Subject: Linear feeder between bowl and pick-up

Hello,

We build assembly machines and need a vibratory linear feeder, complete with its track. It takes small parts in single file from a bowl feeder to a pick-up station and keeps a short queue there. We expect to take 400 a year.

The part is a plastic clip, 20 mm long, 17 high and 4.5 thick. It weighs 2 g and travels standing on edge. We need at least 200 a minute. Parts must not climb over one another, and an operator must be able to clear a jam without tools. Machines run 4,000 hours a year in a dry hall.

The bowl's outlet and the stop at the pick-up are 740 mm apart. Over the last 60 mm the gripper needs the parts free from both sides and above. We can shim the bowl to any running level from 115 to 140 mm above the table. Two light barriers look straight across the row, 120 and 490 mm from the bowl, 15 mm above the surface the parts stand on.

The table has four M5 threads on 300 x 94 mm. Feeders stand side by side, so 120 mm is the greatest width, cable apart. Under the bowl's outlet you may reach back 60 mm, up to 110 mm above the table. The feeder may weigh 16 kg. A camera stands on the same table, so the feeder must not shake it.

Our setters want to change the direction of throw between 8 and 20 degrees above horizontal. Later we will fit other tracks, up to 6 kg with their parts.

Power comes from our control unit: 200 V, 50 Hz, at most 0.6 A, with switch and fuse inside. Its socket is 1 m from the feeder, rectangular, size 3A, four pins and earth. It gives 50 pulses a second, or 100 if pins 3 and 4 are linked. Electrical parts must meet IP54, and metal that can be touched must be earthed.

Regards,
Machine design, feeding section

---

## What the clip and the table ask for

At 200 clips a minute the row moves 4 m/min. Friction drives it, so the track must swing faster than that. I aim for a track stroke of 0.4 mm at 100 strokes a second. The peak forward speed is then 0.2 mm x 628/s x cos 15° = 121 mm/s, or 7.3 m/min. Allowing for slip I expect about 6 m/min.

That stroke means 0.2 mm x (628/s)² = 79 m/s². The moving carrier with its track comes to 6.6 kg, so about 520 N has to be reacted 100 times a second, beside a camera. This settles the layout.

## Two masses, and how they are driven

| Choice | Option | At the brief's limits | Result |
|---|---|---|---|
| Base | Rigid, bolted down | 520 N goes into the camera's table | Out |
| | Countermass on rubber buffers | 7.2 kg swings against 6.6 kg | Chosen |
| Pulses | 50 a second | The same speed needs twice the swing; with the softer springs the armature closes about 1.05 mm of a 1 mm gap | Out |
| | 100 a second | About 0.45 mm of the gap is used | Chosen |
| Springs | Steel leaves, 1.55 mm | About 240 MPa at the peak of each stroke, with fretting at the clamps, though they would earth the carrier | Out |
| | One 4 mm GRP leaf a pack | 19% stiffer, which puts resonance at about 100 Hz, on the drive | Out |
| | Two 3 mm GRP leaves a pack | About 63 MPa, resonance just under 92 Hz | Chosen |

A wider gap would rescue 50 pulses, but at fixed voltage the current rises roughly with the gap, and 0.52 A at 1 mm leaves little below 0.6 A.

## Leaves tuned just under the pulse rate

Each leaf is 40 wide and 3 thick, with 43 mm free. Four give 4 E b t³/L³ = 4 x 28,000 x 40 x 27 / 43³ = 1,520 N/mm. I allow a quarter for shear and give in the clamps, which leaves 1,140 N/mm. The two masses act as 6.6 x 7.2 / 13.8 = 3.44 kg, so resonance is at 91.6 Hz. A 6 kg track lowers it to about 87 Hz, and a 2 mm leaf added to each pack then brings it to about 93 Hz. The leaf bolts have room for an extra stock leaf to tune each unit.

Each pack turns on one M6 screw a side in the carrier, and its foot runs in a curved slot in each side plate, 56 mm away. The slots allow 5 to 25°, and I set 15°. Two 6 mm pins lock carrier and frame together while the angle is changed. Friction holds the setting, so these M6 screws are class 10.9, tightened to 12.5 Nm for about 10 kN each.

## Magnet and air gap

The E-core's middle leg is 24 x 18 mm. At 200 V, 1,630 turns give 200 x √2 / (314 x 1,630 x 432 mm²) = 1.3 T in it. The pull should peak near 170 N; I design for 250 N to cover overvoltage and a narrow gap.

Half the pull is steady and half alternates. 85 N / 1,140 N/mm is 0.075 mm, and running this near resonance multiplies it by 1/((100/91.6)² - 1) = 5.2, to 0.39 mm each way between the masses. The track takes 52% of that, which is the 0.4 mm stroke.

The magnet hangs from the far side plate only, so its wiring can be done before the near plate closes the frame. The armature is clamped between the carrier's webs in slots. Two 1 mm wires set the gap.

## A channel for a clip on edge

A 12 x 12 mm running bar carries the clips. Two guides leave a channel 5 mm wide, and the cover reaches 4 mm across it, 18 mm above the bar, so a 17 mm clip cannot climb. A channel milled from solid would be a deep, narrow slot 650 mm long and could not be taken apart. Bolted guides win.

The bar is 737 mm long, which leaves 1.5 mm free at each end. It runs 85 mm past the guides and 74 mm past the cover. From its last screw it is a 121 mm cantilever with a first frequency of 0.56 √(EI/m)/L², about 650 Hz, well clear of 100 Hz.

The guides are cut down over 38 mm at each light barrier, which opens a window from 13 to 18 mm above the bar. Four knurled knobs hold the cover.

## Cable and earth

The cable is cast into the magnet's resin and gripped by a clip on the far plate, so the length between them does not flex. Its earth core goes to a stud on the near plate. One lead earths the core. Another crosses to the carrier, because the leaves insulate. A second lead to the carrier runs from the outside of the near plate to the underside of the exit weight, on M4 screws of its own. A link in the plug selects 100 pulses.

## Pieces and how 400 a year are made

| Pieces | Material | Process and what it asks |
|---|---|---|
| Side plates | S235, blackened | Laser-cut; slots wider than the 6 mm plate; threads tapped |
| Weights, magnet mount | S235, blackened | Sawn bar, milled, drilled; stock sections |
| Spring seats, clamp plates | C45, blackened | Sawn, milled; edges rounded 0.5 where leaves bend |
| Leaves; spacers | Pultruded GRP; phenolic laminate | Sawn from strip and sheet, drilled in a jig |
| Carrier profiles | 6063-T6, anodised | One extrusion for both hands; open slots |
| Posts | 6061-T6 | Turned, tapped |
| Core, armature | M400-50A | Laminations stacked, welded, ground |
| Coil former | PA6-GF30 V0 | Injection moulded; draft |
| Potting | Epoxy | Vacuum-cast round core, coil and cable |
| Track plate, cover | Stainless 304 | Laser-cut |
| Bar, guides | Stainless 304 | Milled from flats |
| Foot bars | S235, nickel | Laser-cut, counterbored from both sides |
| Earth, nut and washer bars | S235 | Laser-cut; threads tapped |
| Slot nuts | S235, zinc-plated | Sawn from flat, tapped |
| Coil | Copper wire, 0.4 mm | Wound on the former, taped |

Bought: screws, nuts, washers, buffers, knobs, cable, plug, grommet, clips and label.

## Closing the frame from the near side

1. Bolt up the spring packs; wind, wire and pot the magnet.
2. Join the profiles round the armature, posts, exit weight and packs.
3. Build the magnet and middle weight onto the far plate, then bring in the carrier.
4. Connect the earth leads and close the frame with the near plate.
5. Fit the counterweight, the carrier's second earth lead, cable clip, buffers and feet.
6. Set the throw angle, then the gap.
7. Screw down the track, fit the cover and plug, test the earth path and tune.

## Check against the brief

| Target | Verdict |
|---|---|
| 200 clips a minute | To be tested; about 300 estimated |
| No climbing; jam cleared without tools | Met under the cover, with 1 mm over the clip, and for jams, with four knobs of ten turns each; climbing on the open last 74 mm is to be tested |
| 4,000 h a year | To be tested: 1.4 billion strokes at about 63 MPa in the leaves |
| 740 mm span | Met: 737 mm bar |
| Last 60 mm free | Met: 74 mm above, 85 mm at the sides; whether clips stay on edge there, without guides, is to be tested |
| Running level 115 to 140 mm | Met: 128 mm, before the buffers settle |
| Light barriers | Met: the beams, 15 mm up at 120 and 490 mm, pass windows 13 to 18 mm up, at 104 to 141 and 475 to 512 mm from the bowl |
| Threads on 300 x 94; width 120 mm | Met: M5 holes on 300 x 94 mm, and 106 mm at the feet |
| Under the bowl, 60 back and 110 high | Met: 48 mm with the counterweight fully out, 99 mm high |
| 16 kg | Met: 6.6 + 7.2 + 0.3 for the feet, about 14 kg |
| Table not shaken | To be tested, after balancing with the sliding counterweight |
| Throw 8 to 20° | Met: 5 to 25° |
| Tracks up to 6 kg | To be tested; this one weighs 4.4 kg |
| 0.6 A at 200 V | To be tested; 0.52 A calculated at a 1 mm gap |
| Socket 1 m away | Met: the cable is 2 m long from its clip, which is near the entry end. For a socket 1 m beyond the exit end, 0.62 m to that end and 1 m beyond make 1.62 m, which a 1.25 m cable would miss by 0.37 m; the rest is for bends |
| IP54 | To be tested on the potted magnet and the coupled plug |
| Metal earthed | To be tested on every unit, since anodising insulates and blackening hinders contact. Each profile must first be bared under the entry pack's pivot washer and under a web screw's washer at the exit weight, so that either lead earths it, and at a slot nut for the track; this isn't in the model yet. The foot bars, behind rubber, are earthed only through the table; the buyer must confirm that it is earthed, or they need a lead of their own |

Some weak spots stay open. Angle, gap and balance are held by friction alone, so the screws need checking after the first hour. Magnet and cable are cast together and must be changed as one. The carrier's earth leads flex at every stroke, so they are inspected whenever leaves are changed. With one lead alone, a break could go unnoticed and leave the track unearthed, so the second backs it up. An endurance test must still set how often both are inspected.

design.py (build123d, millimetres) builds the pieces and their assembly, and ends with product, the parts list, where each made piece names the folder of its shop programs. Its other words: bodies: what moves as one, the first standing still; joins: how the copies of a body hold; joints: a tree, each at 0 in the pose drawn; after: joints that move first; holds_by: the pair that keeps a setting, or hand, or load; loose: taken away before the rest moves; loops: pins that close a linkage; order: each copy with the way it comes from, and how far; show: about six seconds of the product at work; comes_out: pulls right out; in_place: wound, tied or threaded where it sits; carries: the load of its use; yearly: how many are made in a year; spec: the ratings, loads, sizes and flows of such a product; harnesses: wires and cables with their ends, holds and runs, cut to length. Part 1 of 2:

FILE: design.py
"""Vibratory linear feeder with track. Parts run toward +x; places on the side are (x, height over the floor)."""
from math import cos, radians, sin, tan

from build123d import *


# Metric screws. Fixed screws go in with medium threadlocker. The M6 of leaves and settings are class 10.9 and hold by preload
# on dry faces: 12.5 Nm, and again after the first hour's run.
PITCH = {4: 0.7, 5: 0.8, 6: 1}
TAP_DRILL = {4: 3.3, 5: 4.2, 6: 5}
CLEAR = {4: 4.5, 5: 5.5, 6: 6.6}
CLOSE = {5: 5.2, 6: 6.2}  # where the screw also locates
CAP_HEAD = {4: (7, 3), 5: (8.5, 4), 6: (10, 5)}  # ISO 4762: head, key
BUTTON_HEAD = {4: (7.6, 2.2, 2.5), 5: (9.5, 2.75, 3)}  # ISO 7380: head, height, key
NUT = {5: (8, 4.7), 6: (10, 5.2)}  # ISO 4032: across flats, height
WASHER = {4: (4.3, 9, 0.8), 5: (5.3, 10, 1), 6: (6.4, 12, 1.6)}  # ISO 7089: bore, outside, thickness
THIN_NUT_H = 2.7  # ISO 4035 M5
LARGE_WASHER_D = 18  # ISO 7093 M6
THICK_WASHER_D, THICK_WASHER_T = 17, 3  # DIN 7349 M6
LOCK_WASHER_D = 8
SINK_D = 9  # ISO 10642 M4
THREAD_DEPTH = 11  # blind M5 and M6 threads

# Feet
FOOT_X = (90, 390)
FOOT_L, FOOT_W, FOOT_H, FOOT_R, FOOT_CHAMFER = 106, 20, 10, 4, 0.5
FOOT_HOLE_Y, FOOT_BORE_D, BUFFER_BORE_D, FOOT_BORE_DEPTH = 47, 10, 8, 5.5  # M5 to the table, M4 to the buffers
BUFFER_D, BUFFER_H, BUFFER_PLATE, BUFFER_STUD, BUFFER_NUT, BUFFER_BUSH_D = 15, 15, 1.5, 10, 4, 6.25

# Countermass
PLATE_L, PLATE_H, PLATE_T = 440, 50, 6
PLATE_Z = FOOT_H + BUFFER_H
PLATE_SPAN = 54  # between the side plates
PLATE_Y, PLATE_FACE = (PLATE_SPAN + PLATE_T) / 2, PLATE_SPAN / 2 + PLATE_T
STUD_X, STUD_DEPTH = (*FOOT_X, 365), 11.5  # M4 in the lower edge; the third is a spare place
NOTCH = [(201, PLATE_Z + PLATE_H), (209, 61), (224, 61), (227, PLATE_Z + PLATE_H)]
PIN_D, ENTRY_PIN, EXIT_PIN = 6.1, (85, 60), (425, 69)  # for two 6 mm setting pins, each through both plates and both webs
CLIP_X = 110  # M4 in the far plate's lower edge, for the cable clip
CLIP_HOLES = [(CLIP_X, 60), (CLIP_X, 50)]  # spare places for it
EARTH_AT = (215, 33)
POST_D, PLATE_POSTS = 14, [(89, 46), (367, 50)]
WEIGHT_L, WEIGHT_H, WEIGHT_PITCH = 70, 32, 40  # the middle and the exit weight come from one bar
MIDDLE_X, MIDDLE_HOLE_H = 285, 16
COUNTER_X, COUNTER_Z, COUNTER_L, COUNTER_H = 50, 56.5, 50, 85
COUNTER_HOLES, COUNTER_SLOT = (-3, 17), (10, 68)
TRIM_W, TRIM_WEIGHT_T, TRIM_PLATE_T = 50, 30, 10
TRIM_DEPTH = 20  # takes the screw with or without the trim plate
LABEL_AT, LABEL_L, LABEL_H, LABEL_T = (177, 51), 54, 38, 0.2

# Spring packs: each is set to its lean about its upper screw. Four leaves of 28 GPa, 43 free, give 4 E b t^3 / L^3 = 1520 N/mm;
# shear and the give inside the clamps leave three quarters, 1140 N/mm. That tunes 6.6 kg of carrier against 7.2 kg of countermass
# to 91 Hz, under the 100 Hz of the magnet's pull. Each unit is tuned on its test run with stock leaves, which the bolts have room
# for: one more of 1.5 mm adds 1 Hz, of 2 mm 3 Hz (one in each pack for a 6 kg track); 2.5 mm in place of 3 takes off 4 Hz.
PIVOTS = [(120, 90), (400, 90)]
LEAN, LEAN_RANGE = 15, (5, 25)
LEAF_L, LEAF_W, LEAF_T, LEAF_SPAN, BOLT_PITCH = 70, 40, 3, 56, 18
SEAT, GROOVE_W, GROOVE_DEPTH = 14, 10.2, 3.5  # the grooves keep the nuts from turning
EDGE_R = 0.5  # on seats and clamp plates, where the leaves bend over them
LOWER_DEPTH, UPPER_DEPTH, UPPER_DRILL = 10, 7.5, 9  # threads in the seats' ends; the upper end flat, short of the bolt holes
SPACER_W, SPACER_T, CLAMP_T = SEAT - 2 * EDGE_R, 0.5, 5

# Magnet and armature: their axis rises toward the exit
ARMATURE_AT, MAGNET_TILT, GAP = (212, 76.5), 30, 1
ARMATURE_FRONT, ARMATURE_BACK, ARMATURE_PITCH, ARMATURE_PLAY = 8, 7, 15, 1.5
ARMATURE_H, ARMATURE_W, ARMATURE_HEEL, ARMATURE_TOE, ARMATURE_GROOVE = 68, 24, 40, 4, (4, 1.5)
ARMATURE_HUB, ARMATURE_SLIDE = 30, 0.1  # the shorter packets that reach the webs, ground to slide between them
WIRE_D, WIRE_OFFSET = 4, 21  # holes for the two 1 mm gap wires; the resin is cast flush with the poles
NUT_BAR_L, NUT_BAR_W, NUT_BAR_T, NUT_BAR_R = 28, 10, 6, 2
WASHER_BAR_T = 3  # bridges the slots in the far web
CORE_W, CORE_T, CORE_LEG, WINDOW_W, WINDOW_L = 68, 18, 24, 11.5, 45  # E-core
CORE_SHOULDER, CORE_L, TAIL_W = 50, 61.5, 38
TAIL_NOTCH, TAIL_NOTCH_W = 56, 19  # clears the entry pack's seat and bolts at its greatest lean
TAIL_HOLE, TAIL_PITCH = 56.5, 28  # in ears behind the path of the flux
MOUNT_W, MOUNT_H, MOUNT_X = 14, (PLATE_SPAN - CORE_T) / 2, 54.5  # mount and earth bar clamp the tail
FORMER_PLAY, FORMER_T, CHEEK_T, DRAFT = 0.3, 1, 1.1, 0.5
VOLTS, AMPS, TURNS, WIRE = 200, 0.52, 1630, 0.4  # at 50 Hz and the set gap: 1.3 T and 170 N; grade 1 wire, 0.439 over all
COIL_BUILD = 8.2  # 18 layers of 91 turns build 7.9 without nesting, and two laps of tape go over them
RESIN, POT_R = 2, 2  # over the coil on every side; the upper leg's back stays bare, to clear the carrier post
FORMER_L, FORMER_OFF = WINDOW_L - RESIN, FORMER_PLAY + FORMER_T + COIL_BUILD
POT_L, POT_W = WINDOW_L + RESIN, CORE_T + 2 * (FORMER_OFF + RESIN)
RELIEF_L, RELIEF_Z = 22, 25  # three corners of the resin clear the carrier's heads and the earth stud

# Wiring. Switch and fuse are in the control unit, which is a product of its own.
CABLE_D, LEAD_D = 7, 2.6  # 2.3 m of oil-resistant PVC cable 3G1; the earth leads are 1 mm2 too
GROMMET_D, GROMMET_L, GROMMET_DEPTH = 9, 16, 6  # cast in round the cable, in a collar of resin
CABLE_Y, CABLE_Z, CABLE_DEPTH = (CORE_T + GROMMET_D) / 2 + RESIN, -28, 13  # where the jacket ends in the resin
STRIP_X = CABLE_DEPTH - POT_L
COIL_ENDS, COIL_RISE = {"start": 17, "finish": 27}, 9  # from there live and neutral bend up to the coil
OUTLET_R = 10  # and the earth core bends down and out of the resin
TERMINAL_X, TERMINAL_PITCH = 52, 9  # two M4 in the earth bar
LUG_T, STUD_LUGS = 0.8, (160, 215)  # the ring terminals' tongues, and the ways they point on the earth stud
LEAD_ANGLE, TIE_Y = 210, 8  # where the carrier's earth lead is tied to the post
BOND_DEPTH = 8  # M4 under the upper seat, for that lead
BACKUP_AT, BACKUP_X = (433, 56), 505  # M4 in the side plates and under the exit weight, for the carrier's second lead
SADDLE_Y, SADDLE_Z, SADDLE_DEPTH = -16.5, 26, 4  # its clip on the magnet, whose foot is cast in
SADDLE_D, SADDLE_T, SADDLE_W, SADDLE_MOUTH, SADDLE_FOOT = 2.4, 1, 4, 1, 2
CLIP_D, CLIP_T, CLIP_W, CLIP_REACH, CLIP_TURN = 6.4, 1.2, 10, 11.5, 35  # it squeezes the cable, and leads it out past the foot
# The plug mates with the control unit's rectangular socket, size 3A (21 x 21), 4 poles and earth, whose lever takes the pegs
PLUG_W, PLUG_L, PLUG_H, PLUG_R, PEG_D, PEG_SPAN, PEG_DROP = 27, 48, 42, 3, 3, 32, 6
GLAND_D, GLAND_L, GLAND_CAP = 22, 24, 5
INSERT_W, INSERT_H, CONTACT_D, CONTACT_L, CONTACT_GRID, CLAMP_PITCH = 21, 20, 2.5, 9, (10, 6), 13
GLAND_X, MOUTH_Z = PLUG_W / 2 - PLUG_L - GLAND_L, PLUG_H - PLUG_W / 2

CARRIER_X, CARRIER_L, CARRIER_TOP = 30, 600, 113
WEB_SPAN, WEB_T, WEB_Z, WEB_START, WEB_R, TAPER_X = 44, 3, 63, 78, 3, 565
WEB_FACE = WEB_SPAN / 2 + WEB_T
EAR_Z, EAR_X = 55, (92, 100)  # the web keeps its full depth round the entry pin
HEAD_IN, HEAD_OUT, HEAD_H, HEAD_WALL, HEAD_STEP = 14, 42, 12, 2, (5, 0.5)
HEAD_Z = CARRIER_TOP - HEAD_H
SLOT_Y, SLOT_W, CHANNEL_W, SIDE_SLOT_W = 32, 6, 14, 4
RIB_T, RIB_H, RIB_PITCH = 1.5, 2.5, 8.5
CARRIER_POSTS = [(145, 90), (425, 90)]
EXIT_X, EXIT_HOLE_H = 530, 10
SLOT_NUT_L, SLOT_NUT_W, SLOT_NUT_T = 20, 12, 5
DECK_SCREWS = [(48 + 94 * i, y) for y in (-SLOT_Y, SLOT_Y) for i in range(7)]

# Track: bar, guides and cover stand on the track plate, beside the centre line
DECK_X, DECK_W, DECK_T, DECK_ENTRY_R, DECK_EXIT_R = (-2, 634), 86, 3, 25, 3
TRACK_X, TRACK_Y, TRACK_Z = -10, -9.5, CARRIER_TOP + DECK_T
BAR, BAR_L = 12, 737
GUIDE_L, REBATE_H = 652, 12.2
LEAD_L, LEAD_IN, BAR_LEAD_IN = 10, 1.5, 1  # the channel's funnel at the entry
LOW_T, LOW_H, LOW_REBATE = 6, 26, 3
HIGH_T, HIGH_H, HIGH_REBATE = 10, 30, 4
LOW_FACE, HIGH_FACE = -BAR / 2 + LOW_REBATE - LOW_T, BAR / 2 - HIGH_REBATE + HIGH_T
GUIDE_PITCH = 56
GUIDE_SCREWS = [28 + GUIDE_PITCH * i for i in range(12)]  # from the entry; the last is countersunk
BAR_SCREWS, BAR_DEPTH = [GUIDE_PITCH * i for i in range(1, 12, 2)], 6.5  # from below
SENSOR_X, SENSOR_L, SENSOR_Z = (121, 492), 38, 25  # windows for light barriers
COVER_L, COVER_W, COVER_T, COVER_LEAD_IN, COVER_PLAY = 663, 14, 4, 2.5, 2
COVER_NOTCH_X, COVER_NOTCH_L, COVER_NOTCH_DEPTH, COVER_NOTCH_R = 474, 46, 4, 3
COVER_HOLES = [19 + GUIDE_PITCH * i for i in (0, 1, 3, 5, 7, 9, 11)]
KNOB_X, KNOB_Y = [COVER_HOLES[i] for i in (2, 4, 5, 6)], HIGH_FACE - HIGH_T / 2  # any of the holes takes a knob
KNOB_D, KNOB_H, KNOB_RIM, KNOB_HUB, KNOB_STUD, KNOB_TEETH = 21, 18, 6, 12, 12, 48
WORK_L, WORK_W, WORK_H, WORK_X = 20, 4.5, 17, 25  # the part that is fed

UP = (Align.CENTER, Align.CENTER, Align.MIN)
DOWN = (Align.CENTER, Align.CENTER, Align.MAX)


def slanted(origin, angle, along, across):
    """A place on the side, along and across a line that rises by the angle."""
    c, s = cos(radians(angle)), sin(radians(angle))
    return origin[0] + along * c - across * s, origin[1] + along * s + across * c


def pair(pitch, middle=0):
    return middle - pitch / 2, middle + pitch / 2


def on_side(x, y, z):
    """A place on a side face, with its z pointing away from the centre line."""
    return Location((x, y, z), (-90 if y > 0 else 90, 0, 0))


def on_both_sides(places, y):
    return [on_side(x, side, z) for side in (-y, y) for x, z in places]


POLE_AT = slanted(ARMATURE_AT, MAGNET_TILT, -ARMATURE_FRONT - GAP, 0)
LOW_WIRE, HIGH_WIRE = (slanted(POLE_AT, MAGNET_TILT, GAP / 2, t) for t in pair(2 * WIRE_OFFSET))
MAGNET_HOLES = [slanted(POLE_AT, MAGNET_TILT, -TAIL_HOLE, t) for t in pair(TAIL_PITCH)]
ARMATURE_SCREWS = [slanted(ARMATURE_AT, MAGNET_TILT, 0, t) for t in pair(ARMATURE_PITCH)]
SEAT_SCREWS = [slanted(p, LEAN, 0, -LEAF_SPAN) for p in PIVOTS]
SWING_SLOTS = [[slanted(p, a, 0, -LEAF_SPAN) for a in (LEAN_RANGE[0], LEAN, LEAN_RANGE[1])] for p in PIVOTS]
COUNTER_SCREWS = [(COUNTER_X + x, COUNTER_Z) for x in COUNTER_HOLES]
PLATE_SCREWS = PLATE_POSTS + [(x, PLATE_Z + MIDDLE_HOLE_H) for x in pair(WEIGHT_PITCH, MIDDLE_X)]
WEB_SCREWS = CARRIER_POSTS + [(x, WEB_Z + EXIT_HOLE_H) for x in pair(WEIGHT_PITCH, EXIT_X)]
PLATE_HOLES = [(CLEAR[5], PLATE_SCREWS + [EARTH_AT]), (PIN_D, [ENTRY_PIN, EXIT_PIN]), (WIRE_D, [LOW_WIRE])]
FAR_PLATE_HOLES = PLATE_HOLES + [(CLOSE[5], MAGNET_HOLES)]
FAR_STUD_X = (*STUD_X, CLIP_X)
WEB_HOLES = [(CLEAR[5], WEB_SCREWS), (CLEAR[6], PIVOTS), (PIN_D, [ENTRY_PIN, EXIT_PIN]), (WIRE_D, [HIGH_WIRE])]


def drill_depth(d, depth):
    return depth + 2 * PITCH[d]


def tapped_hole(d, depth, drilled=None):
    CounterBoreHole(TAP_DRILL[d] / 2, d / 2, depth, drilled or drill_depth(d, depth))


# ---------------------------------------------------------------- feet and countermass
def foot_bar_blank():
    with BuildSketch() as blank:
        RectangleRounded(FOOT_W, FOOT_L, FOOT_R)
    return blank.sketch


def make_foot_bar():
    with BuildPart() as bar:
        extrude(foot_bar_blank(), FOOT_H)
        chamfer(bar.edges().group_by(Axis.Z)[-1], FOOT_CHAMFER)
        with Locations([(0, y, FOOT_H) for y in pair(2 * FOOT_HOLE_Y)]):
            CounterBoreHole(CLEAR[5] / 2, FOOT_BORE_D / 2, FOOT_BORE_DEPTH)
        with Locations([Location((0, y, 0), (180, 0, 0)) for y in pair(2 * PLATE_Y)]):
            CounterBoreHole(CLEAR[4] / 2, BUFFER_BORE_D / 2, FOOT_BORE_DEPTH)
    return bar.part


def side_plate_blank():
    with BuildSketch() as blank:
        with Locations((PLATE_L / 2, PLATE_Z + PLATE_H / 2)):
            Rectangle(PLATE_L, PLATE_H)
        Polygon(*NOTCH, align=None, mode=Mode.SUBTRACT)
        with Locations((sum(COUNTER_SLOT) / 2, COUNTER_Z)):
            SlotCenterToCenter(COUNTER_SLOT[1] - COUNTER_SLOT[0], CLEAR[6], mode=Mode.SUBTRACT)
        for points in SWING_SLOTS:
            SlotArc(Edge.make_three_point_arc(*points), CLEAR[6], mode=Mode.SUBTRACT)
    return blank.sketch


def side_plate(holes, edge_holes):
    with BuildPart() as plate:
        with BuildSketch(Plane.XZ):
            add(side_plate_blank())
            for d, places in holes + [(4, [*CLIP_HOLES, BACKUP_AT])]:
                with Locations(places):
                    Circle(d / 2, mode=Mode.SUBTRACT)
        extrude(amount=PLATE_T / 2, both=True)
        with Locations([Location((x, 0, PLATE_Z), (180, 0, 0)) for x in edge_holes]):
            tapped_hole(4, STUD_DEPTH)
    return plate.part


def make_side_plate():
    return side_plate(PLATE_HOLES, STUD_X)


def make_far_side_plate():
    return side_plate(FAR_PLATE_HOLES, FAR_STUD_X)


def weight(span, hole_h):
    with BuildPart() as block:
        Box(WEIGHT_L, span, WEIGHT_H, align=UP)
        with Locations(on_both_sides([(x, hole_h) for x in pair(WEIGHT_PITCH)], span / 2)):
            tapped_hole(5, THREAD_DEPTH)
    return block.part


def make_middle_weight():
    return weight(PLATE_SPAN, MIDDLE_HOLE_H)


def make_exit_weight():
    with BuildPart() as block:
        add(weight(WEB_SPAN, EXIT_HOLE_H))
        with Locations(Location((BACKUP_X - EXIT_X, 0, 0), (180, 0, 0))):
            tapped_hole(4, BOND_DEPTH)
    return block.part


def post(span):
    with BuildPart() as rod:
        Cylinder(POST_D / 2, span)
        with Locations(Pos(0, 0, span / 2), Location((0, 0, -span / 2), (180, 0, 0))):
            tapped_hole(5, THREAD_DEPTH)
    return rod.part


def make_plate_post():
    return post(PLATE_SPAN)


def make_carrier_post():
    return post(WEB_SPAN)


def make_counterweight():
    with BuildPart() as block:
        Box(COUNTER_L, PLATE_SPAN, COUNTER_H)
        with Locations(on_both_sides([(x, 0) for x in COUNTER_HOLES], PLATE_SPAN / 2)):
            tapped_hole(6, THREAD_DEPTH)
        with Locations(Location((-COUNTER_L / 2, 0, 0), (0, -90, 0))):
            tapped_hole(6, TRIM_DEPTH)
    return block.part


def trim(thickness):
    with BuildPart() as block:
        Box(COUNTER_H, TRIM_W, thickness, align=UP)
        Hole(CLEAR[6] / 2)
    return block.part


def make_trim_weight():
    return trim(TRIM_WEIGHT_T)


def make_trim_plate():
    return trim(TRIM_PLATE_T)


# ---------------------------------------------------------------- spring packs
def seat(span, depth, drilled=None):
    """The leaves bear on the top face; the nuts lie in the grooves below."""
    with BuildPart() as bar:
        Box(SEAT, span, SEAT)
        fillet(bar.edges().filter_by(Axis.Y), EDGE_R)
        with Locations([(0, y, -SEAT / 2) for y in pair(BOLT_PITCH)]):
            Box(SEAT, GROOVE_W, GROOVE_DEPTH, align=UP, mode=Mode.SUBTRACT)
            Hole(CLOSE[6] / 2)
        with Locations(on_both_sides([(0, 0)], span / 2)):
            tapped_hole(6, depth, drilled)
    return bar.part


def make_lower_seat():
    return seat(PLATE_SPAN, LOWER_DEPTH)


def make_upper_seat():
    with BuildPart() as bar:
        add(seat(WEB_SPAN, UPPER_DEPTH, UPPER_DRILL))
        with Locations(Location((-SEAT / 2, 0, 0), (0, -90, 0))):
            tapped_hole(4, BOND_DEPTH)
    return bar.part


def strip(length, thickness, rows, hole_d):
    with BuildPart() as flat:
        Box(length, LEAF_W, thickness, align=UP)
        with GridLocations(LEAF_SPAN, BOLT_PITCH, rows, 2):
            Hole(hole_d / 2)
    return flat.part


def make_leaf_spring():
    return strip(LEAF_L, LEAF_T, 2, CLOSE[6])


def make_leaf_spacer():
    return strip(SPACER_W, SPACER_T, 1, CLOSE[6])


def make_clamp_plate():
    with BuildPart() as plate:
        add(strip(SEAT, CLAMP_T, 1, CLOSE[6]))
        fillet(plate.edges().filter_by(Axis.Y), EDGE_R)
    return plate.part


# ---------------------------------------------------------------- magnet: its poles lie in x = 0
TAIL_HOLES = [(-TAIL_HOLE, z) for z in pair(TAIL_PITCH)]
TERMINALS = [(-TERMINAL_X, z) for z in pair(TERMINAL_PITCH)]


def tail_notch():
    with Locations((-TAIL_NOTCH, 0)):
        Rectangle(MOUNT_W, TAIL_NOTCH_W, align=(Align.MAX, Align.CENTER), mode=Mode.SUBTRACT)


def make_magnet_core():
    with BuildPart() as core:
        with BuildSketch(Plane.XZ):
            half = [(0, CORE_W / 2), (-CORE_SHOULDER, CORE_W / 2), (-CORE_L, TAIL_W / 2)]
            Polygon(*half, *[(x, -z) for x, z in reversed(half)], align=None)
            with Locations([(-WINDOW_L / 2, z) for z in pair(CORE_LEG + WINDOW_W)]):
                Rectangle(WINDOW_L, WINDOW_W, mode=Mode.SUBTRACT)
            tail_notch()
            with Locations(TAIL_HOLES):
                Circle(CLOSE[5] / 2, mode=Mode.SUBTRACT)
        extrude(amount=CORE_T / 2, both=True)
    return core.part


def round_leg(off):
    """An outline that stands off the middle leg, at the former's mid-length."""
    with BuildSketch(Plane.YZ.offset(-RESIN - FORMER_L / 2)) as outline:
        RectangleRounded(CORE_T + 2 * off, CORE_LEG + 2 * off, off)
    return outline.sketch


def bobbin():
    """The former with its coil wound on, as one block."""
    with BuildPart() as block:
        extrude(round_leg(FORMER_OFF), FORMER_L / 2, both=True)
    return block.part


def make_coil():
    """It fills the former, whose tube and cheeks have draft from z = 0."""
    with BuildPart() as coil:
        with BuildSketch():
            with Locations((-RESIN - FORMER_L / 2, 0)):
                Rectangle(FORMER_L - 2 * CHEEK_T, CORE_W)
        extrude(amount=CORE_W / 2, both=True, taper=-DRAFT)
        add(bobbin(), mode=Mode.INTERSECT)
        with BuildSketch(Plane.YZ) as tube:
            y, z = CORE_T / 2 + FORMER_PLAY + FORMER_T, CORE_LEG / 2 + FORMER_PLAY + FORMER_T
            half = [(y, -z), (y + z * tan(radians(DRAFT)), 0), (y, z)]
            Polygon(*half, *[(-u, -v) for u, v in half], align=None)
            fillet([v for v in tube.vertices() if abs(v.Y) > z / 2], FORMER_T)
        extrude(amount=-WINDOW_L, mode=Mode.SUBTRACT)
    return coil.part


def make_coil_former():
    with BuildPart() as former:
        add(bobbin())
        add(make_coil(), mode=Mode.SUBTRACT)
        extrude(round_leg(FORMER_PLAY), FORMER_L / 2, both=True, taper=-DRAFT, mode=Mode.SUBTRACT)
    return former.part


def make_potting():
    """The resin also fills the play inside the former, and closes round the cable's cores; film and cores are left out"""
    with BuildPart() as resin:
        with BuildSketch(Plane.YZ):
            with Locations((0, -RESIN / 2)):
                RectangleRounded(POT_W, CORE_W + RESIN, POT_R)
        extrude(amount=-POT_L)
        with BuildSketch(Plane.YZ):
            y, z = CORE_T / 2 + RESIN + POT_W / 2, RELIEF_Z + POT_W / 2
            with Locations((-y, z), (y, z), (-y, -z)):
                RectangleRounded(POT_W, POT_W, POT_R)
        extrude(amount=-RELIEF_L, mode=Mode.SUBTRACT)
        with Locations(Location((STRIP_X, CABLE_Y, CABLE_Z), (0, -90, 0))):
            Cylinder(GROMMET_D / 2 + RESIN, CABLE_DEPTH, align=UP)
            Cylinder(CABLE_D / 2, CABLE_DEPTH, align=UP, mode=Mode.SUBTRACT)
        add([make_magnet_core(), bobbin(), GROMMET * make_cable_grommet(), SADDLE * make_lead_clip()], mode=Mode.SUBTRACT)
    return resin.part


def tail_bar_blank():
    """The upper end lies level, under the web."""
    (back, front), rise = pair(MOUNT_W, -MOUNT_X), MOUNT_W / 2 * tan(radians(MAGNET_TILT))
    with BuildSketch() as blank:
        Polygon((back, -TAIL_W / 2), (front, -TAIL_W / 2), (front, TAIL_W / 2 - rise), (back, TAIL_W / 2 + rise), align=None)
        tail_notch()
    return blank.sketch


def tail_bar(thickness, holes):
    with BuildPart() as bar:
        with BuildSketch(Plane.XZ):
            add(tail_bar_blank())
            for d, places in holes:
                with Locations(places):
                    Circle(d / 2, mode=Mode.SUBTRACT)
        extrude(amount=thickness)
    return bar.part


def make_magnet_mount():
    return tail_bar(MOUNT_H, [(CLEAR[5], TAIL_HOLES)])


def make_earth_bar():
    """The nut of the magnet's screws. It lies on a bare face of the core, and so earths it."""
    return tail_bar(NUT_BAR_T, [(5, TAIL_HOLES), (4, TERMINALS)])


def make_armature():
    with BuildPart() as armature:
        with BuildSketch(Plane.XZ):
            half = [(ARMATURE_BACK, ARMATURE_HEEL / 2), (ARMATURE_TOE - ARMATURE_FRONT, ARMATURE_H / 2), (-ARMATURE_FRONT, ARMATURE_H / 2)]
            Polygon(*half, *[(x, -z) for x, z in reversed(half)], align=None)
            with Locations([(-ARMATURE_FRONT, z) for z in pair(CORE_LEG + WINDOW_W)]):
                Rectangle(2 * ARMATURE_GROOVE[1], ARMATURE_GROOVE[0], mode=Mode.SUBTRACT)
        extrude(amount=ARMATURE_W / 2, both=True)
        with Locations((ARMATURE_BACK, 0, 0)):
            Box(ARMATURE_FRONT + ARMATURE_BACK, WEB_SPAN - ARMATURE_SLIDE, ARMATURE_HUB, align=(Align.MAX, Align.CENTER, Align.CENTER))
        with Locations([on_side(0, 0, z) for z in pair(ARMATURE_PITCH)]):
            Hole(CLEAR[5] / 2)
    return armature.part


def nut_bar_blank():
    with BuildSketch() as blank:
        RectangleRounded(NUT_BAR_W, NUT_BAR_L, NUT_BAR_R)
    return blank.sketch


def clamp_bar(thickness, hole_d):
    with BuildPart() as bar:
        extrude(nut_bar_blank(), thickness)
        with GridLocations(0, ARMATURE_PITCH, 1, 2):
            Hole(hole_d / 2)
    return bar.part


def make_nut_bar():
    return clamp_bar(NUT_BAR_T, 5)


def make_washer_bar():
    return clamp_bar(WASHER_BAR_T, CLEAR[5])


# ---------------------------------------------------------------- carrier
def profile_section():
    """The far profile, in y and z: a nut channel on top, a second slot inward, the web below."""
    middle = HEAD_Z + HEAD_H / 2
    with BuildSketch() as section:
        with Locations((HEAD_IN, HEAD_Z)):
            Rectangle(HEAD_OUT - HEAD_IN, HEAD_H, align=Align.MIN)
        with Locations((SLOT_Y, middle)):
            Rectangle(CHANNEL_W, HEAD_H - 2 * HEAD_WALL, mode=Mode.SUBTRACT)
            Rectangle(SLOT_W, HEAD_H, align=(Align.CENTER, Align.MIN), mode=Mode.SUBTRACT)
        with Locations((HEAD_IN + RIB_T, middle)):
            Rectangle(WEB_SPAN / 2 - HEAD_IN - RIB_T, HEAD_H - 2 * HEAD_WALL, align=(Align.MIN, Align.CENTER), mode=Mode.SUBTRACT)
            Rectangle(2 * RIB_T, SIDE_SLOT_W, mode=Mode.SUBTRACT)
        with Locations((HEAD_OUT, HEAD_Z)):
            Rectangle(*HEAD_STEP, align=(Align.MAX, Align.MIN), mode=Mode.SUBTRACT)
        with Locations([(y, HEAD_Z + HEAD_WALL) for y in pair(RIB_PITCH, SLOT_Y)]):
            Rectangle(RIB_T, RIB_H, align=(Align.CENTER, Align.MIN))
        with Locations((WEB_SPAN / 2, EAR_Z)):
            Rectangle(WEB_T, HEAD_Z - EAR_Z, align=Align.MIN)
    return section.sketch


def make_far_profile():
    end = CARRIER_X + CARRIER_L
    with BuildPart() as profile:
        with BuildSketch(Plane.YZ.offset(CARRIER_X)):
            add(profile_section())
        extrude(amount=CARRIER_L)
        with BuildSketch(Plane.XZ) as cuts:
            Polygon((CARRIER_X, EAR_Z), (WEB_START, EAR_Z), (WEB_START, HEAD_Z), (CARRIER_X, HEAD_Z), align=None)
            fillet(cuts.vertices().group_by(Axis.X)[-1].sort_by(Axis.Y)[-1], WEB_R)  # the cutter's corner
            Polygon((EAR_X[0], EAR_Z), (end, EAR_Z), (end, HEAD_Z), (TAPER_X, WEB_Z), (EAR_X[1], WEB_Z), align=None)
            for d, places in WEB_HOLES:
                with Locations(places):
                    Circle(d / 2)
            with Locations(ARMATURE_SCREWS):
                SlotCenterToCenter(2 * ARMATURE_PLAY, CLEAR[5], rotation=MAGNET_TILT)
        extrude(amount=-HEAD_OUT, mode=Mode.SUBTRACT)
    return profile.part


def make_near_profile():
    return mirror(make_far_profile(), Plane.XZ)


def make_slot_nut():
    with BuildPart() as nut:
        Box(SLOT_NUT_L, SLOT_NUT_W, SLOT_NUT_T, align=DOWN)
        Hole(5 / 2)
    return nut.part


# ---------------------------------------------------------------- track: the origin is under the bar's entry end
def track_plate_blank():
    with BuildSketch() as blank:
        with Locations((sum(DECK_X) / 2, 0)):
            Rectangle(DECK_X[1] - DECK_X[0], DECK_W)
        fillet(blank.vertices().group_by(Axis.X)[0], DECK_ENTRY_R)
        fillet(blank.vertices().group_by(Axis.X)[-1], DECK_EXIT_R)
        with Locations(DECK_SCREWS):
            Circle(CLEAR[5] / 2, mode=Mode.SUBTRACT)
    return blank.sketch


def make_track_plate():
    with BuildPart() as plate:
        extrude(track_plate_blank(), DECK_T)
        with Locations([Location((TRACK_X + x, TRACK_Y, 0), (180, 0, 0)) for x in BAR_SCREWS]):
            CounterSinkHole(CLEAR[4] / 2, SINK_D / 2, counter_sink_angle=90)
    return plate.part


def make_running_bar():
    with BuildPart() as bar:
        with BuildSketch(Plane.XZ):
            Polygon((0, 0), (BAR_L, 0), (BAR_L, BAR), (LEAD_L, BAR), (0, BAR - BAR_LEAD_IN), align=None)
        extrude(amount=BAR / 2, both=True)
        with Locations([on_side(x, BAR / 2, BAR / 2) for x in GUIDE_SCREWS]):
            Hole(4 / 2)
        with Locations([Location((x, 0, 0), (180, 0, 0)) for x in BAR_SCREWS]):
            tapped_hole(4, BAR_DEPTH)
    return bar.part


def guide(outer, inner, height):
    """A flat that stands beside the bar and overhangs it; outer and inner are the y of its faces."""
    lead = LEAD_IN if outer > 0 else -LEAD_IN
    with BuildPart() as flat:
        with BuildSketch():
            Polygon((0, outer), (0, inner + lead), (LEAD_L, inner), (GUIDE_L, inner), (GUIDE_L, outer), align=None)
        extrude(amount=height, dir=(0, 0, 1))
        Box(GUIDE_L, BAR, REBATE_H, align=(Align.MIN, Align.CENTER, Align.MIN), mode=Mode.SUBTRACT)
        with Locations([(x, outer, SENSOR_Z) for x in SENSOR_X]):
            Box(SENSOR_L, 2 * HIGH_T, height, align=UP, mode=Mode.SUBTRACT)
        with Locations([on_side(x, outer, BAR / 2) for x in GUIDE_SCREWS[:-1]]):
            Hole(CLEAR[4] / 2)
        with Locations(on_side(GUIDE_SCREWS[-1], outer, BAR / 2)):
            CounterSinkHole(CLEAR[4] / 2, SINK_D / 2, counter_sink_angle=90)
    return flat.part


def make_low_guide():
    return guide(LOW_FACE, LOW_FACE + LOW_T, LOW_H)


def make_high_guide():
    with BuildPart() as flat:
        add(guide(HIGH_FACE, HIGH_FACE - HIGH_T, HIGH_H))
        with Locations([(x, KNOB_Y, HIGH_H) for x in COVER_HOLES]):
            tapped_hole(5, THREAD_DEPTH)
    return flat.part


def cover_blank():
    with BuildSketch() as blank:
        with Locations((0, HIGH_FACE)):
            Rectangle(COVER_L, COVER_W, align=(Align.MIN, Align.MAX))
        with Locations((COVER_NOTCH_X, HIGH_FACE)):
            RectangleRounded(COVER_NOTCH_L, 2 * COVER_NOTCH_DEPTH, COVER_NOTCH_R, mode=Mode.SUBTRACT)
        with Locations([(x, KNOB_Y - COVER_PLAY / 2) for x in COVER_HOLES]):
            SlotCenterToCenter(COVER_PLAY, CLEAR[5], rotation=90, mode=Mode.SUBTRACT)
    return blank.sketch


def make_cover_rail():
    with BuildPart() as rail:
        extrude(cover_blank(), COVER_T)
        with BuildSketch(Plane.XZ):
            Polygon((0, 0), (LEAD_L, 0), (0, COVER_LEAD_IN), align=None)
        extrude(amount=COVER_W, both=True, mode=Mode.SUBTRACT)
    return rail.part


# ---------------------------------------------------------------- bought parts
def screw(d, length, head, top, key, depth):
    """A socket screw from the outline of its head."""
    with BuildPart() as body:
        with BuildSketch(Plane.XZ):
            with BuildLine():
                add(head)
                Polyline(head @ 1, (0, top), (0, -length), (d / 2 - 0.5, -length), (d / 2, 0.5 - length), head @ 0)
            make_face()
        revolve(axis=Axis.Z)
        with BuildSketch(Plane.XY.offset(top)):
            RegularPolygon(key / 2, 6, major_radius=False)
        extrude(amount=-depth, mode=Mode.SUBTRACT)
    return body.part


def make_cap_screw(d, length):
    r, key = CAP_HEAD[d][0] / 2, CAP_HEAD[d][1]
    head = Polyline((d / 2, 0), (r, 0), (r, d - 0.5), (r - 0.5, d))
    return screw(d, length, Wire(head.edges()), d, key, 0.55 * d)


def make_button_screw(d, length):
    across, h, key = BUTTON_HEAD[d]
    head = Polyline((d / 2, 0), (across / 2, 0), (across / 2, 0.4)) + RadiusArc((across / 2, 0.4), (0.65 * key, h), -across / 2)
    return screw(d, length, Wire(head.edges()), h, key, 0.6 * h)


def make_sunk_screw(length):
    head = Line((2, 2 - SINK_D / 2), (SINK_D / 2, 0))
    return screw(4, length, Wire(head.edges()), 0, 2.5, 1.8)


def make_nut(d, height=None):
    with BuildPart() as nut:
        with BuildSketch():
            RegularPolygon(NUT[d][0] / 2, 6, major_radius=False)
        extrude(amount=height or NUT[d][1])
        Hole(d / 2)
    return nut.part


def make_washer(d, outside=None, thickness=None):
    with BuildPart() as washer:
        Cylinder((outside or WASHER[d][1]) / 2, thickness or WASHER[d][2], align=UP)
        Hole(WASHER[d][0] / 2)
    return washer.part


def buffer_plate():
    return Cylinder(BUFFER_D / 2 - 0.3, BUFFER_PLATE, align=UP)


def make_buffer_stud():
    with BuildPart() as plate:
        buffer_plate()
        Cylinder(4 / 2, BUFFER_STUD, align=DOWN)
        chamfer(plate.faces().sort_by(Axis.Z)[0].edges(), 0.5)
    return plate.part


def make_buffer_rubber():
    with BuildPart() as rubber:
        with Locations((0, 0, BUFFER_H / 2)):
            Cylinder(BUFFER_D / 2, BUFFER_H - 2 * BUFFER_PLATE)
        with Locations((0, 0, BUFFER_H)):
            Cylinder(BUFFER_BUSH_D / 2, BUFFER_NUT + 1, align=DOWN, mode=Mode.SUBTRACT)
    return rubber.part


def make_buffer_base():
    with BuildPart() as plate:
        with Locations(Location((0, 0, BUFFER_H), (180, 0, 0))):
            buffer_plate()
            Cylinder(BUFFER_BUSH_D / 2, BUFFER_NUT + 1, align=UP)
            Cylinder(4 / 2, BUFFER_NUT, align=UP, mode=Mode.SUBTRACT)
    return plate.part


def make_knob():
    r, neck = KNOB_D / 2, KNOB_H - KNOB_RIM
    with BuildPart() as knob:
        with BuildSketch(Plane.XZ) as outline:
            with BuildLine():
                Polyline((0, KNOB_H - 0.6), (0, -KNOB_STUD), (5 / 2, -KNOB_STUD), (5 / 2, 0), (KNOB_HUB / 2, 0), (KNOB_HUB / 2, neck),
                         (r, neck), (r, KNOB_H - 1.5), (r - 1.5, KNOB_H), (r - 3, KNOB_H))
                TangentArc((0, KNOB_H - 0.6), (r - 3, KNOB_H), tangent=(1, 0))
            make_face()
            fillet(outline.vertices().filter_by_position(Axis.Y, neck - 0.1, neck + 0.1), 1.5)
        revolve(axis=Axis.Z)
        with BuildSketch(Plane.XY.offset(KNOB_H)):
            with PolarLocations(r, KNOB_TEETH):
                Rectangle(0.8, 0.8, rotation=45)
        extrude(amount=-KNOB_RIM / 2, mode=Mode.SUBTRACT)
    return knob.part


def make_label():
    with BuildPart() as label:
        with BuildSketch():
            RectangleRounded(LABEL_L, LABEL_H, 2)
        extrude(amount=LABEL_T)
    return label.part


def make_cable_grommet():
    with BuildPart() as grommet:
        Cylinder(GROMMET_D / 2, GROMMET_L, align=UP)
        Hole(CABLE_D / 2)
    return grommet.part


def make_lead_clip():
    """The lead snaps in from -x and lies along z."""
    foot = TERMINAL_X - POT_L + SADDLE_DEPTH
    with BuildPart() as clip:
        with BuildSketch():
            Circle(SADDLE_D / 2 + SADDLE_T)
            Rectangle(foot, SADDLE_FOOT, align=(Align.MIN, Align.CENTER))
            with Locations((foot, 0)):
                Rectangle(SADDLE_T, SADDLE_FOOT + SADDLE_T, align=(Align.MAX, Align.CENTER))
            Circle(SADDLE_D / 2, mode=Mode.SUBTRACT)
            Rectangle(SADDLE_D, SADDLE_MOUTH, align=(Align.MAX, Align.CENTER), mode=Mode.SUBTRACT)
        extrude(amount=SADDLE_W / 2, both=True)
    return clip.part


def make_cable_clip():
    r = CLIP_D / 2 + CLIP_T
    with BuildPart() as clip:
        with BuildSketch(Plane.XZ):
            with Locations((CLIP_REACH, 0)):
                Rectangle(CLIP_REACH + CLIP_W / 2, 2 * CLIP_T, align=(Align.MAX, Align.MIN))
            with Locations((CLIP_REACH, r)):
                Circle(r)
                Circle(CLIP_D / 2, mode=Mode.SUBTRACT)
        extrude(amount=CLIP_W / 2, both=True)
        Hole(4.4 / 2)
    return clip.part


def make_plug():
    """The angled hood. Its mouth is on the z axis, and its gland grips the cable along x."""
    with BuildPart() as plug:
        with Locations((0, 0, -PLUG_W / 2)):
            Box(PLUG_W, PLUG_W, PLUG_H, align=UP)
        with Locations(((PLUG_W - PLUG_L) / 2, 0, 0)):
            Box(PLUG_L, PLUG_W, PLUG_W)
            fillet(plug.edges().filter_by(Axis.Z), PLUG_R)
            Box(PLUG_L - PLUG_W + INSERT_W, INSERT_W, INSERT_W, mode=Mode.SUBTRACT)
        with Locations(on_side(0, 0, MOUTH_Z - PEG_DROP)):
            Cylinder(PEG_D / 2, PEG_SPAN)
        Box(INSERT_W, INSERT_W, PLUG_H, align=UP, mode=Mode.SUBTRACT)
        rear = Plane.YZ.offset(PLUG_W / 2 - PLUG_L)
        with BuildSketch(rear):
            RegularPolygon(GLAND_D / 2, 6, major_radius=False)
        extrude(amount=GLAND_CAP - GLAND_L)
        with BuildSketch(rear):
            Circle(GLAND_D / 2 - 0.5)
        extrude(amount=-GLAND_L)
        fillet(plug.edges().group_by(Axis.X)[0], GLAND_CAP - 1)
        with Locations(rear.offset(PLUG_R)):
            Cylinder(CABLE_D / 2, GLAND_L + PLUG_R, align=DOWN, mode=Mode.SUBTRACT)
    return plug.part


def make_plug_insert():
    """Pins 1 to 4 and the earth pin stand in a shroud; their screw clamps are on the back."""
    with BuildPart() as insert:
        Box(INSERT_W, INSERT_W, INSERT_H, align=UP)
        with BuildSketch(Plane.XY.offset(INSERT_H)):
            RectangleRounded(INSERT_W - 4, INSERT_W - 4, 2)
            with GridLocations(*CONTACT_GRID, 2, 2):
                Circle(CONTACT_D / 2, mode=Mode.SUBTRACT)
            with Locations((0, CONTACT_GRID[1])):
                Circle(CONTACT_D / 2, mode=Mode.SUBTRACT)
        extrude(amount=-CONTACT_L, mode=Mode.SUBTRACT)
    return insert.part


def make_workpiece():
    with BuildPart() as work:
        with BuildSketch(Plane.XZ):
            RectangleRounded(WORK_L, WORK_H, 2, align=(Align.CENTER, Align.MIN))
        extrude(amount=WORK_W / 2, both=True)
    return work.part


# ---------------------------------------------------------------- places
FLIP = Rot(180, 0, 0)
OVER = {d: Pos(0, 0, WASHER[d][2]) for d in WASHER}  # on top of a washer
ON_LUG = Pos(0, 0, LUG_T)
TRACK = Pos(TRACK_X, TRACK_Y, TRACK_Z)
MAGNET = Location((POLE_AT[0], 0, POLE_AT[1]), (0, -MAGNET_TILT, 0))
PACKS = [Location((x, 0, z), (0, -90 - LEAN, 0)) for x, z in PIVOTS]  # x up the leaves, z toward the entry
PACK_ENDS = [pack * Pos(x, 0, 0) for pack in PACKS for x in (0, -LEAF_SPAN)]
BOLTS = [end * Pos(0, y, 0) for end in PACK_ENDS for y in pair(BOLT_PITCH)]
STACK_TOP = SEAT / 2 + 2 * LEAF_T + SPACER_T
BUFFERS = [Location((x, y, PLATE_Z), (180, 0, 0)) for x in FOOT_X for y in pair(2 * PLATE_Y)]
TRIM = Location((COUNTER_X - COUNTER_L / 2, 0, COUNTER_Z), (0, -90, 0))
TRIM_END = TRIM * Pos(0, 0, TRIM_WEIGHT_T + TRIM_PLATE_T)
EARTH_OUT = on_side(EARTH_AT[0], -PLATE_FACE, EARTH_AT[1])
EARTH_IN = Location((EARTH_AT[0], -PLATE_SPAN / 2, EARTH_AT[1]), (-90, 0, 0))
SUPPLY_LUG = EARTH_IN * OVER[5] * Rot(0, 0, STUD_LUGS[0])  # under a nut of its own
LINK_SEAT = EARTH_IN * OVER[5] * ON_LUG * Pos(0, 0, THIN_NUT_H) * ON_LUG
LINK_LUG = LINK_SEAT * Rot(0, 0, STUD_LUGS[1]) * FLIP
BAR_TERMINALS = [MAGNET * on_side(x, -CORE_T / 2 - NUT_BAR_T, z) * Rot(0, 0, turn) for (x, z), turn in zip(TERMINALS, (-90, 90))]
BOND_CARRIER = PACK_ENDS[0] * Location((-SEAT / 2, 0, 0), (0, -90, 90))
BACKUPS = [on_side(BACKUP_AT[0], -PLATE_FACE, BACKUP_AT[1]), Location((BACKUP_X, 0, WEB_Z), (0, 180, 0))]  # plate, weight
TIE_AT = slanted(CARRIER_POSTS[0], LEAD_ANGLE, (POST_D + LEAD_D) / 2, 0)
GROMMET = Location((GROMMET_DEPTH - POT_L, CABLE_Y, CABLE_Z), (0, -90, 0))  # on the magnet
SADDLE = Pos(-TERMINAL_X, SADDLE_Y, SADDLE_Z)  # on the magnet
CLIP_SEAT = Location((CLIP_X, PLATE_Y, PLATE_Z), (0, 0, CLIP_TURN)) * FLIP
CLIP = CLIP_SEAT * OVER[4]  # a washer keeps the cable off the plate's edge
CLIP_TOP = CLIP * Pos(0, 0, 2 * CLIP_T)
PLUG = Location((275, 210, PLUG_W / 2), (0, 0, 180))
INSERT = PLUG * Location((0, 0, MOUTH_Z - INSERT_H), (0, 0, -90))
PLATE_M5 = on_both_sides(PLATE_SCREWS, PLATE_FACE)
PLATE_M6 = on_both_sides(SEAT_SCREWS + COUNTER_SCREWS, PLATE_FACE)
WEB_M5, WEB_M6 = on_both_sides(WEB_SCREWS, WEB_FACE), on_both_sides(PIVOTS, WEB_FACE)
ARMATURE_M5 = [on_side(x, WEB_FACE + WASHER_BAR_T, z) for x, z in ARMATURE_SCREWS]
MAGNET_M5 = [on_side(x, PLATE_FACE, z) for x, z in MAGNET_HOLES]  # the heads lie on the far plate
LOW_M4, HIGH_M4 = ([TRACK * on_side(x, y, BAR / 2) for x in GUIDE_SCREWS] for y in (LOW_FACE, HIGH_FACE))


def copies(part, places, lift=Pos()):
    return [place * lift * part for place in places]


if __name__ == "__main__":
    assembly = Compound(children=[
        *copies(make_foot_bar(), [Pos(x, 0, 0) for x in FOOT_X]),  # Foot bar
        *copies(make_cap_screw(4, 8), BUFFERS, Pos(0, 0, PLATE_Z - FOOT_BORE_DEPTH)),  # Foot screw
        *copies(make_buffer_base(), BUFFERS),  # Buffer base
        *copies(make_buffer_rubber(), BUFFERS),  # Buffer rubber
        *copies(make_buffer_stud(), BUFFERS),  # Buffer stud
        Pos(0, -PLATE_Y, 0) * make_side_plate(),  # Side plate-1
        Pos(0, PLATE_Y, 0) * make_far_side_plate(),  # Far side plate-1
        Pos(MIDDLE_X, 0, PLATE_Z) * make_middle_weight(),  # Middle weight-1
        *copies(make_plate_post(), [on_side(x, 0, z) for x, z in PLATE_POSTS]),  # Plate post
        *copies(make_washer(5), PLATE_M5 + [EARTH_OUT]),  # Plate washer
        *copies(make_cap_screw(5, 16), PLATE_M5, OVER[5]),  # Plate screw
        Pos(COUNTER_X, 0, COUNTER_Z) * make_counterweight(),  # Counterweight-1
        TRIM * make_trim_weight(),  # Trim weight-1
        TRIM * Pos(0, 0, TRIM_WEIGHT_T) * make_trim_plate(),  # Trim plate-1
        TRIM_END * make_washer(6, LARGE_WASHER_D),  # Trim washer-1
        TRIM_END * OVER[6] * make_cap_screw(6, 50),  # Trim screw-1
        *copies(make_washer(6, LARGE_WASHER_D), PLATE_M6),  # Slot washer
        *copies(make_cap_screw(6, 16), PLATE_M6, OVER[6]),  # Slot screw
        on_side(LABEL_AT[0], -PLATE_FACE, LABEL_AT[1]) * make_label(),  # Label-1

        MAGNET * make_magnet_core(),  # Magnet core-1
        MAGNET * make_coil_former(),  # Coil former-1
        MAGNET * make_coil(),  # Coil-1
        MAGNET * make_potting(),  # Potting-1
        MAGNET * Pos(0, PLATE_SPAN / 2, 0) * make_magnet_mount(),  # Magnet mount-1
        MAGNET * Pos(0, -CORE_T / 2, 0) * make_earth_bar(),  # Earth bar-1
        *copies(make_washer(5), MAGNET_M5),  # Magnet washer
        *copies(make_cap_screw(5, 50), MAGNET_M5, OVER[5]),  # Magnet screw
        MAGNET * GROMMET * make_cable_grommet(),  # Cable grommet-1
        MAGNET * SADDLE * make_lead_clip(),  # Lead clip-1
        EARTH_OUT * OVER[5] * make_cap_screw(5, 20),  # Earth screw-1
        *copies(make_washer(5), [EARTH_IN, LINK_SEAT]),  # Lock washer
        *copies(make_nut(5, THIN_NUT_H), [SUPPLY_LUG * ON_LUG, LINK_SEAT * OVER[5]]),  # Earth nut
        *copies(make_washer(4, LOCK_WASHER_D), BAR_TERMINALS),  # Terminal lock washer
        *copies(make_cap_screw(4, 6), BAR_TERMINALS, OVER[4] * ON_LUG),  # Terminal screw
        BOND_CARRIER * make_washer(4, LOCK_WASHER_D),  # Carrier lock washer-1
        BOND_CARRIER * ON_LUG * OVER[4] * make_cap_screw(4, 8),  # Carrier earth screw-1
        *copies(make_washer(4, LOCK_WASHER_D), BACKUPS),  # Backup lock washer
        *copies(make_cap_screw(4, 8), BACKUPS, ON_LUG * OVER[4]),  # Backup screw
        CLIP * make_cable_clip(),  # Cable clip-1
        *copies(make_washer(4), [CLIP_SEAT, CLIP_TOP]),  # Clip washer
        CLIP_TOP * OVER[4] * make_cap_screw(4, 8),  # Clip screw-1
        PLUG * make_plug(),  # Plug-1
        INSERT * make_plug_insert(),  # Plug insert-1
        *copies(make_upper_seat(), PACK_ENDS[::2]),  # Upper seat
        *copies(make_lower_seat(), PACK_ENDS[1::2]),  # Lower seat
        *copies(make_leaf_spring(), [p * Pos(-LEAF_SPAN / 2, 0, z) for p in PACKS for z in (SEAT / 2, STACK_TOP - LEAF_T)]),  # Leaf spring
        *copies(make_leaf_spacer(), PACK_ENDS, Pos(0, 0, SEAT / 2 + LEAF_T)),  # Leaf spacer
        *copies(make_clamp_plate(), PACK_ENDS, Pos(0, 0, STACK_TOP)),  # Clamp plate
        *copies(make_cap_screw(6, 30), BOLTS, Pos(0, 0, STACK_TOP + CLAMP_T)),  # Leaf bolt
        *copies(make_nut(6), BOLTS, Pos(0, 0, GROOVE_DEPTH - SEAT / 2) * FLIP),  # Leaf nut
        Pos() * make_near_profile(),  # Near profile-1
        Pos() * make_far_profile(),  # Far profile-1
        Pos(EXIT_X, 0, WEB_Z) * make_exit_weight(),  # Exit weight-1
        *copies(make_carrier_post(), [on_side(x, 0, z) for x, z in CARRIER_POSTS]),  # Carrier post
        *copies(make_washer(5), WEB_M5 + ARMATURE_M5),  # Web washer
        *copies(make_cap_screw(5, 12), WEB_M5, OVER[5]),  # Web screw
        *copies(make_washer(6, THICK_WASHER_D, THICK_WASHER_T), WEB_M6),  # Pivot washer
        *copies(make_cap_screw(6, 12), WEB_M6, Pos(0, 0, THICK_WASHER_T)),  # Pivot screw
        MAGNET * Pos(GAP + ARMATURE_FRONT, 0, 0) * make_armature(),  # Armature-1
        MAGNET * on_side(GAP + ARMATURE_FRONT, -WEB_FACE, 0) * make_nut_bar(),  # Nut bar-1
        MAGNET * on_side(GAP + ARMATURE_FRONT, WEB_FACE, 0) * make_washer_bar(),  # Washer bar-1
        *copies(make_cap_screw(5, 60), ARMATURE_M5, OVER[5]),  # Armature screw
        *copies(make_slot_nut(), [Pos(x, y, CARRIER_TOP - HEAD_WALL) for x, y in DECK_SCREWS]),  # Slot nut
        Pos(0, 0, CARRIER_TOP) * make_track_plate(),  # Track plate-1
        *copies(make_button_screw(5, 10), [Pos(x, y, TRACK_Z) for x, y in DECK_SCREWS]),  # Track screw
        TRACK * make_running_bar(),  # Running bar-1
        *copies(make_sunk_screw(8), [TRACK * Pos(x, 0, -DECK_T) * FLIP for x in BAR_SCREWS]),  # Bar screw
        TRACK * make_low_guide(),  # Low guide-1
        *copies(make_button_screw(4, 8), LOW_M4[:-1]),  # Low guide screw
        LOW_M4[-1] * make_sunk_screw(8),  # Low end screw-1
        TRACK * make_high_guide(),  # High guide-1
        *copies(make_button_screw(4, 12), HIGH_M4[:-1]),  # High guide screw
        HIGH_M4[-1] * make_sunk_screw(12),  # High end screw-1
        TRACK * Pos(0, 0, HIGH_H) * make_cover_rail(),  # Cover rail-1
        *copies(make_knob(), [TRACK * Pos(x, KNOB_Y, HIGH_H + COVER_T) for x in KNOB_X]),  # Knob
        TRACK * Pos(WORK_X, (LOW_FACE + LOW_T + HIGH_FACE - HIGH_T) / 2, BAR) * make_workpiece(),  # Workpiece-1
    ])


def names(piece, first, last=None):
    return [f"{piece}-{i}" for i in range(first, (last or first) + 1)]


def made(material, finish, *pieces):
    return {p: {"folder": p.lower().replace(" ", "_"), "material": material, "finish": finish} for p in pieces}


def bought(name, finish, *pieces, **more):
    return {p: {"bought": name, "finish": finish, **more} for p in pieces}


def thread(male, d, start, end):
    return [{"male": male, "d": d, "pitch": PITCH[d], "from": [0, 0, start], "to": [0, 0, end]}]


def put(way, travel, *pieces):
    return {"put": [c for p in pieces for c in ([p] if isinstance(p, str) else p)], "from": list(way), "travel": travel}


def at(place, *point):
    return list((place * Pos(*point)).position)


def way(place, *direction):
    return list(Vector(at(place, *direction)) - place.position)


NEAR, FAR, ABOVE, BELOW, ENTRY, EXIT = (0, -1, 0), (0, 1, 0), (0, 0, 1), (0, 0, -1), (-1, 0, 0), (1, 0, 0)
THROW, BACK, POLE, PULL = way(PACKS[0], 0, 0, -1), way(PACKS[0], 0, 0, 1), way(MAGNET, 1, 0, 0), way(MAGNET, -1, 0, 0)
SWING = 0.45  # degrees each way, at most; the two masses share it, and the track's stroke at full output is 0.3 to 0.4 mm
FEED = BAR_L - WORK_X - WORK_L
PACK_MIDDLE = (SEAT / 2 + STACK_TOP) / 2
KNOB_OUT = 360 * (KNOB_STUD - COVER_T) / PITCH[5]
KNOBS = [f"knob {i}" for i in range(1, len(KNOB_X) + 1)]
BUFFER = "rubber buffer mount 15 x 15 M4, stud 10 mm and tapped hole"
CONNECTOR = "cable plug size 3A, 4 pins and earth, screw clamps, 250 V 10 A, angled hood with M20 gland"
ZINC, STAINLESS = "zinc steel", "stainless steel"


def ring(on, d, lug, **more):
    """A crimped ring terminal with insulation grip."""
    return {"on": on, "by": f"ring M{d}", "at": at(lug, 0, 0, 0), "out": way(lug, 1, 0, 0), "row": way(lug, 0, 0, 1), **more}


def in_resin(x, z):
    """A place in the magnet, from the end of the cable's jacket."""
    return at(MAGNET, STRIP_X + x, CABLE_Y, CABLE_Z + z)


UNDER = way(MAGNET, 0, 0, -1)
EARTH_LEAD = "1 mm2 green-yellow flex"
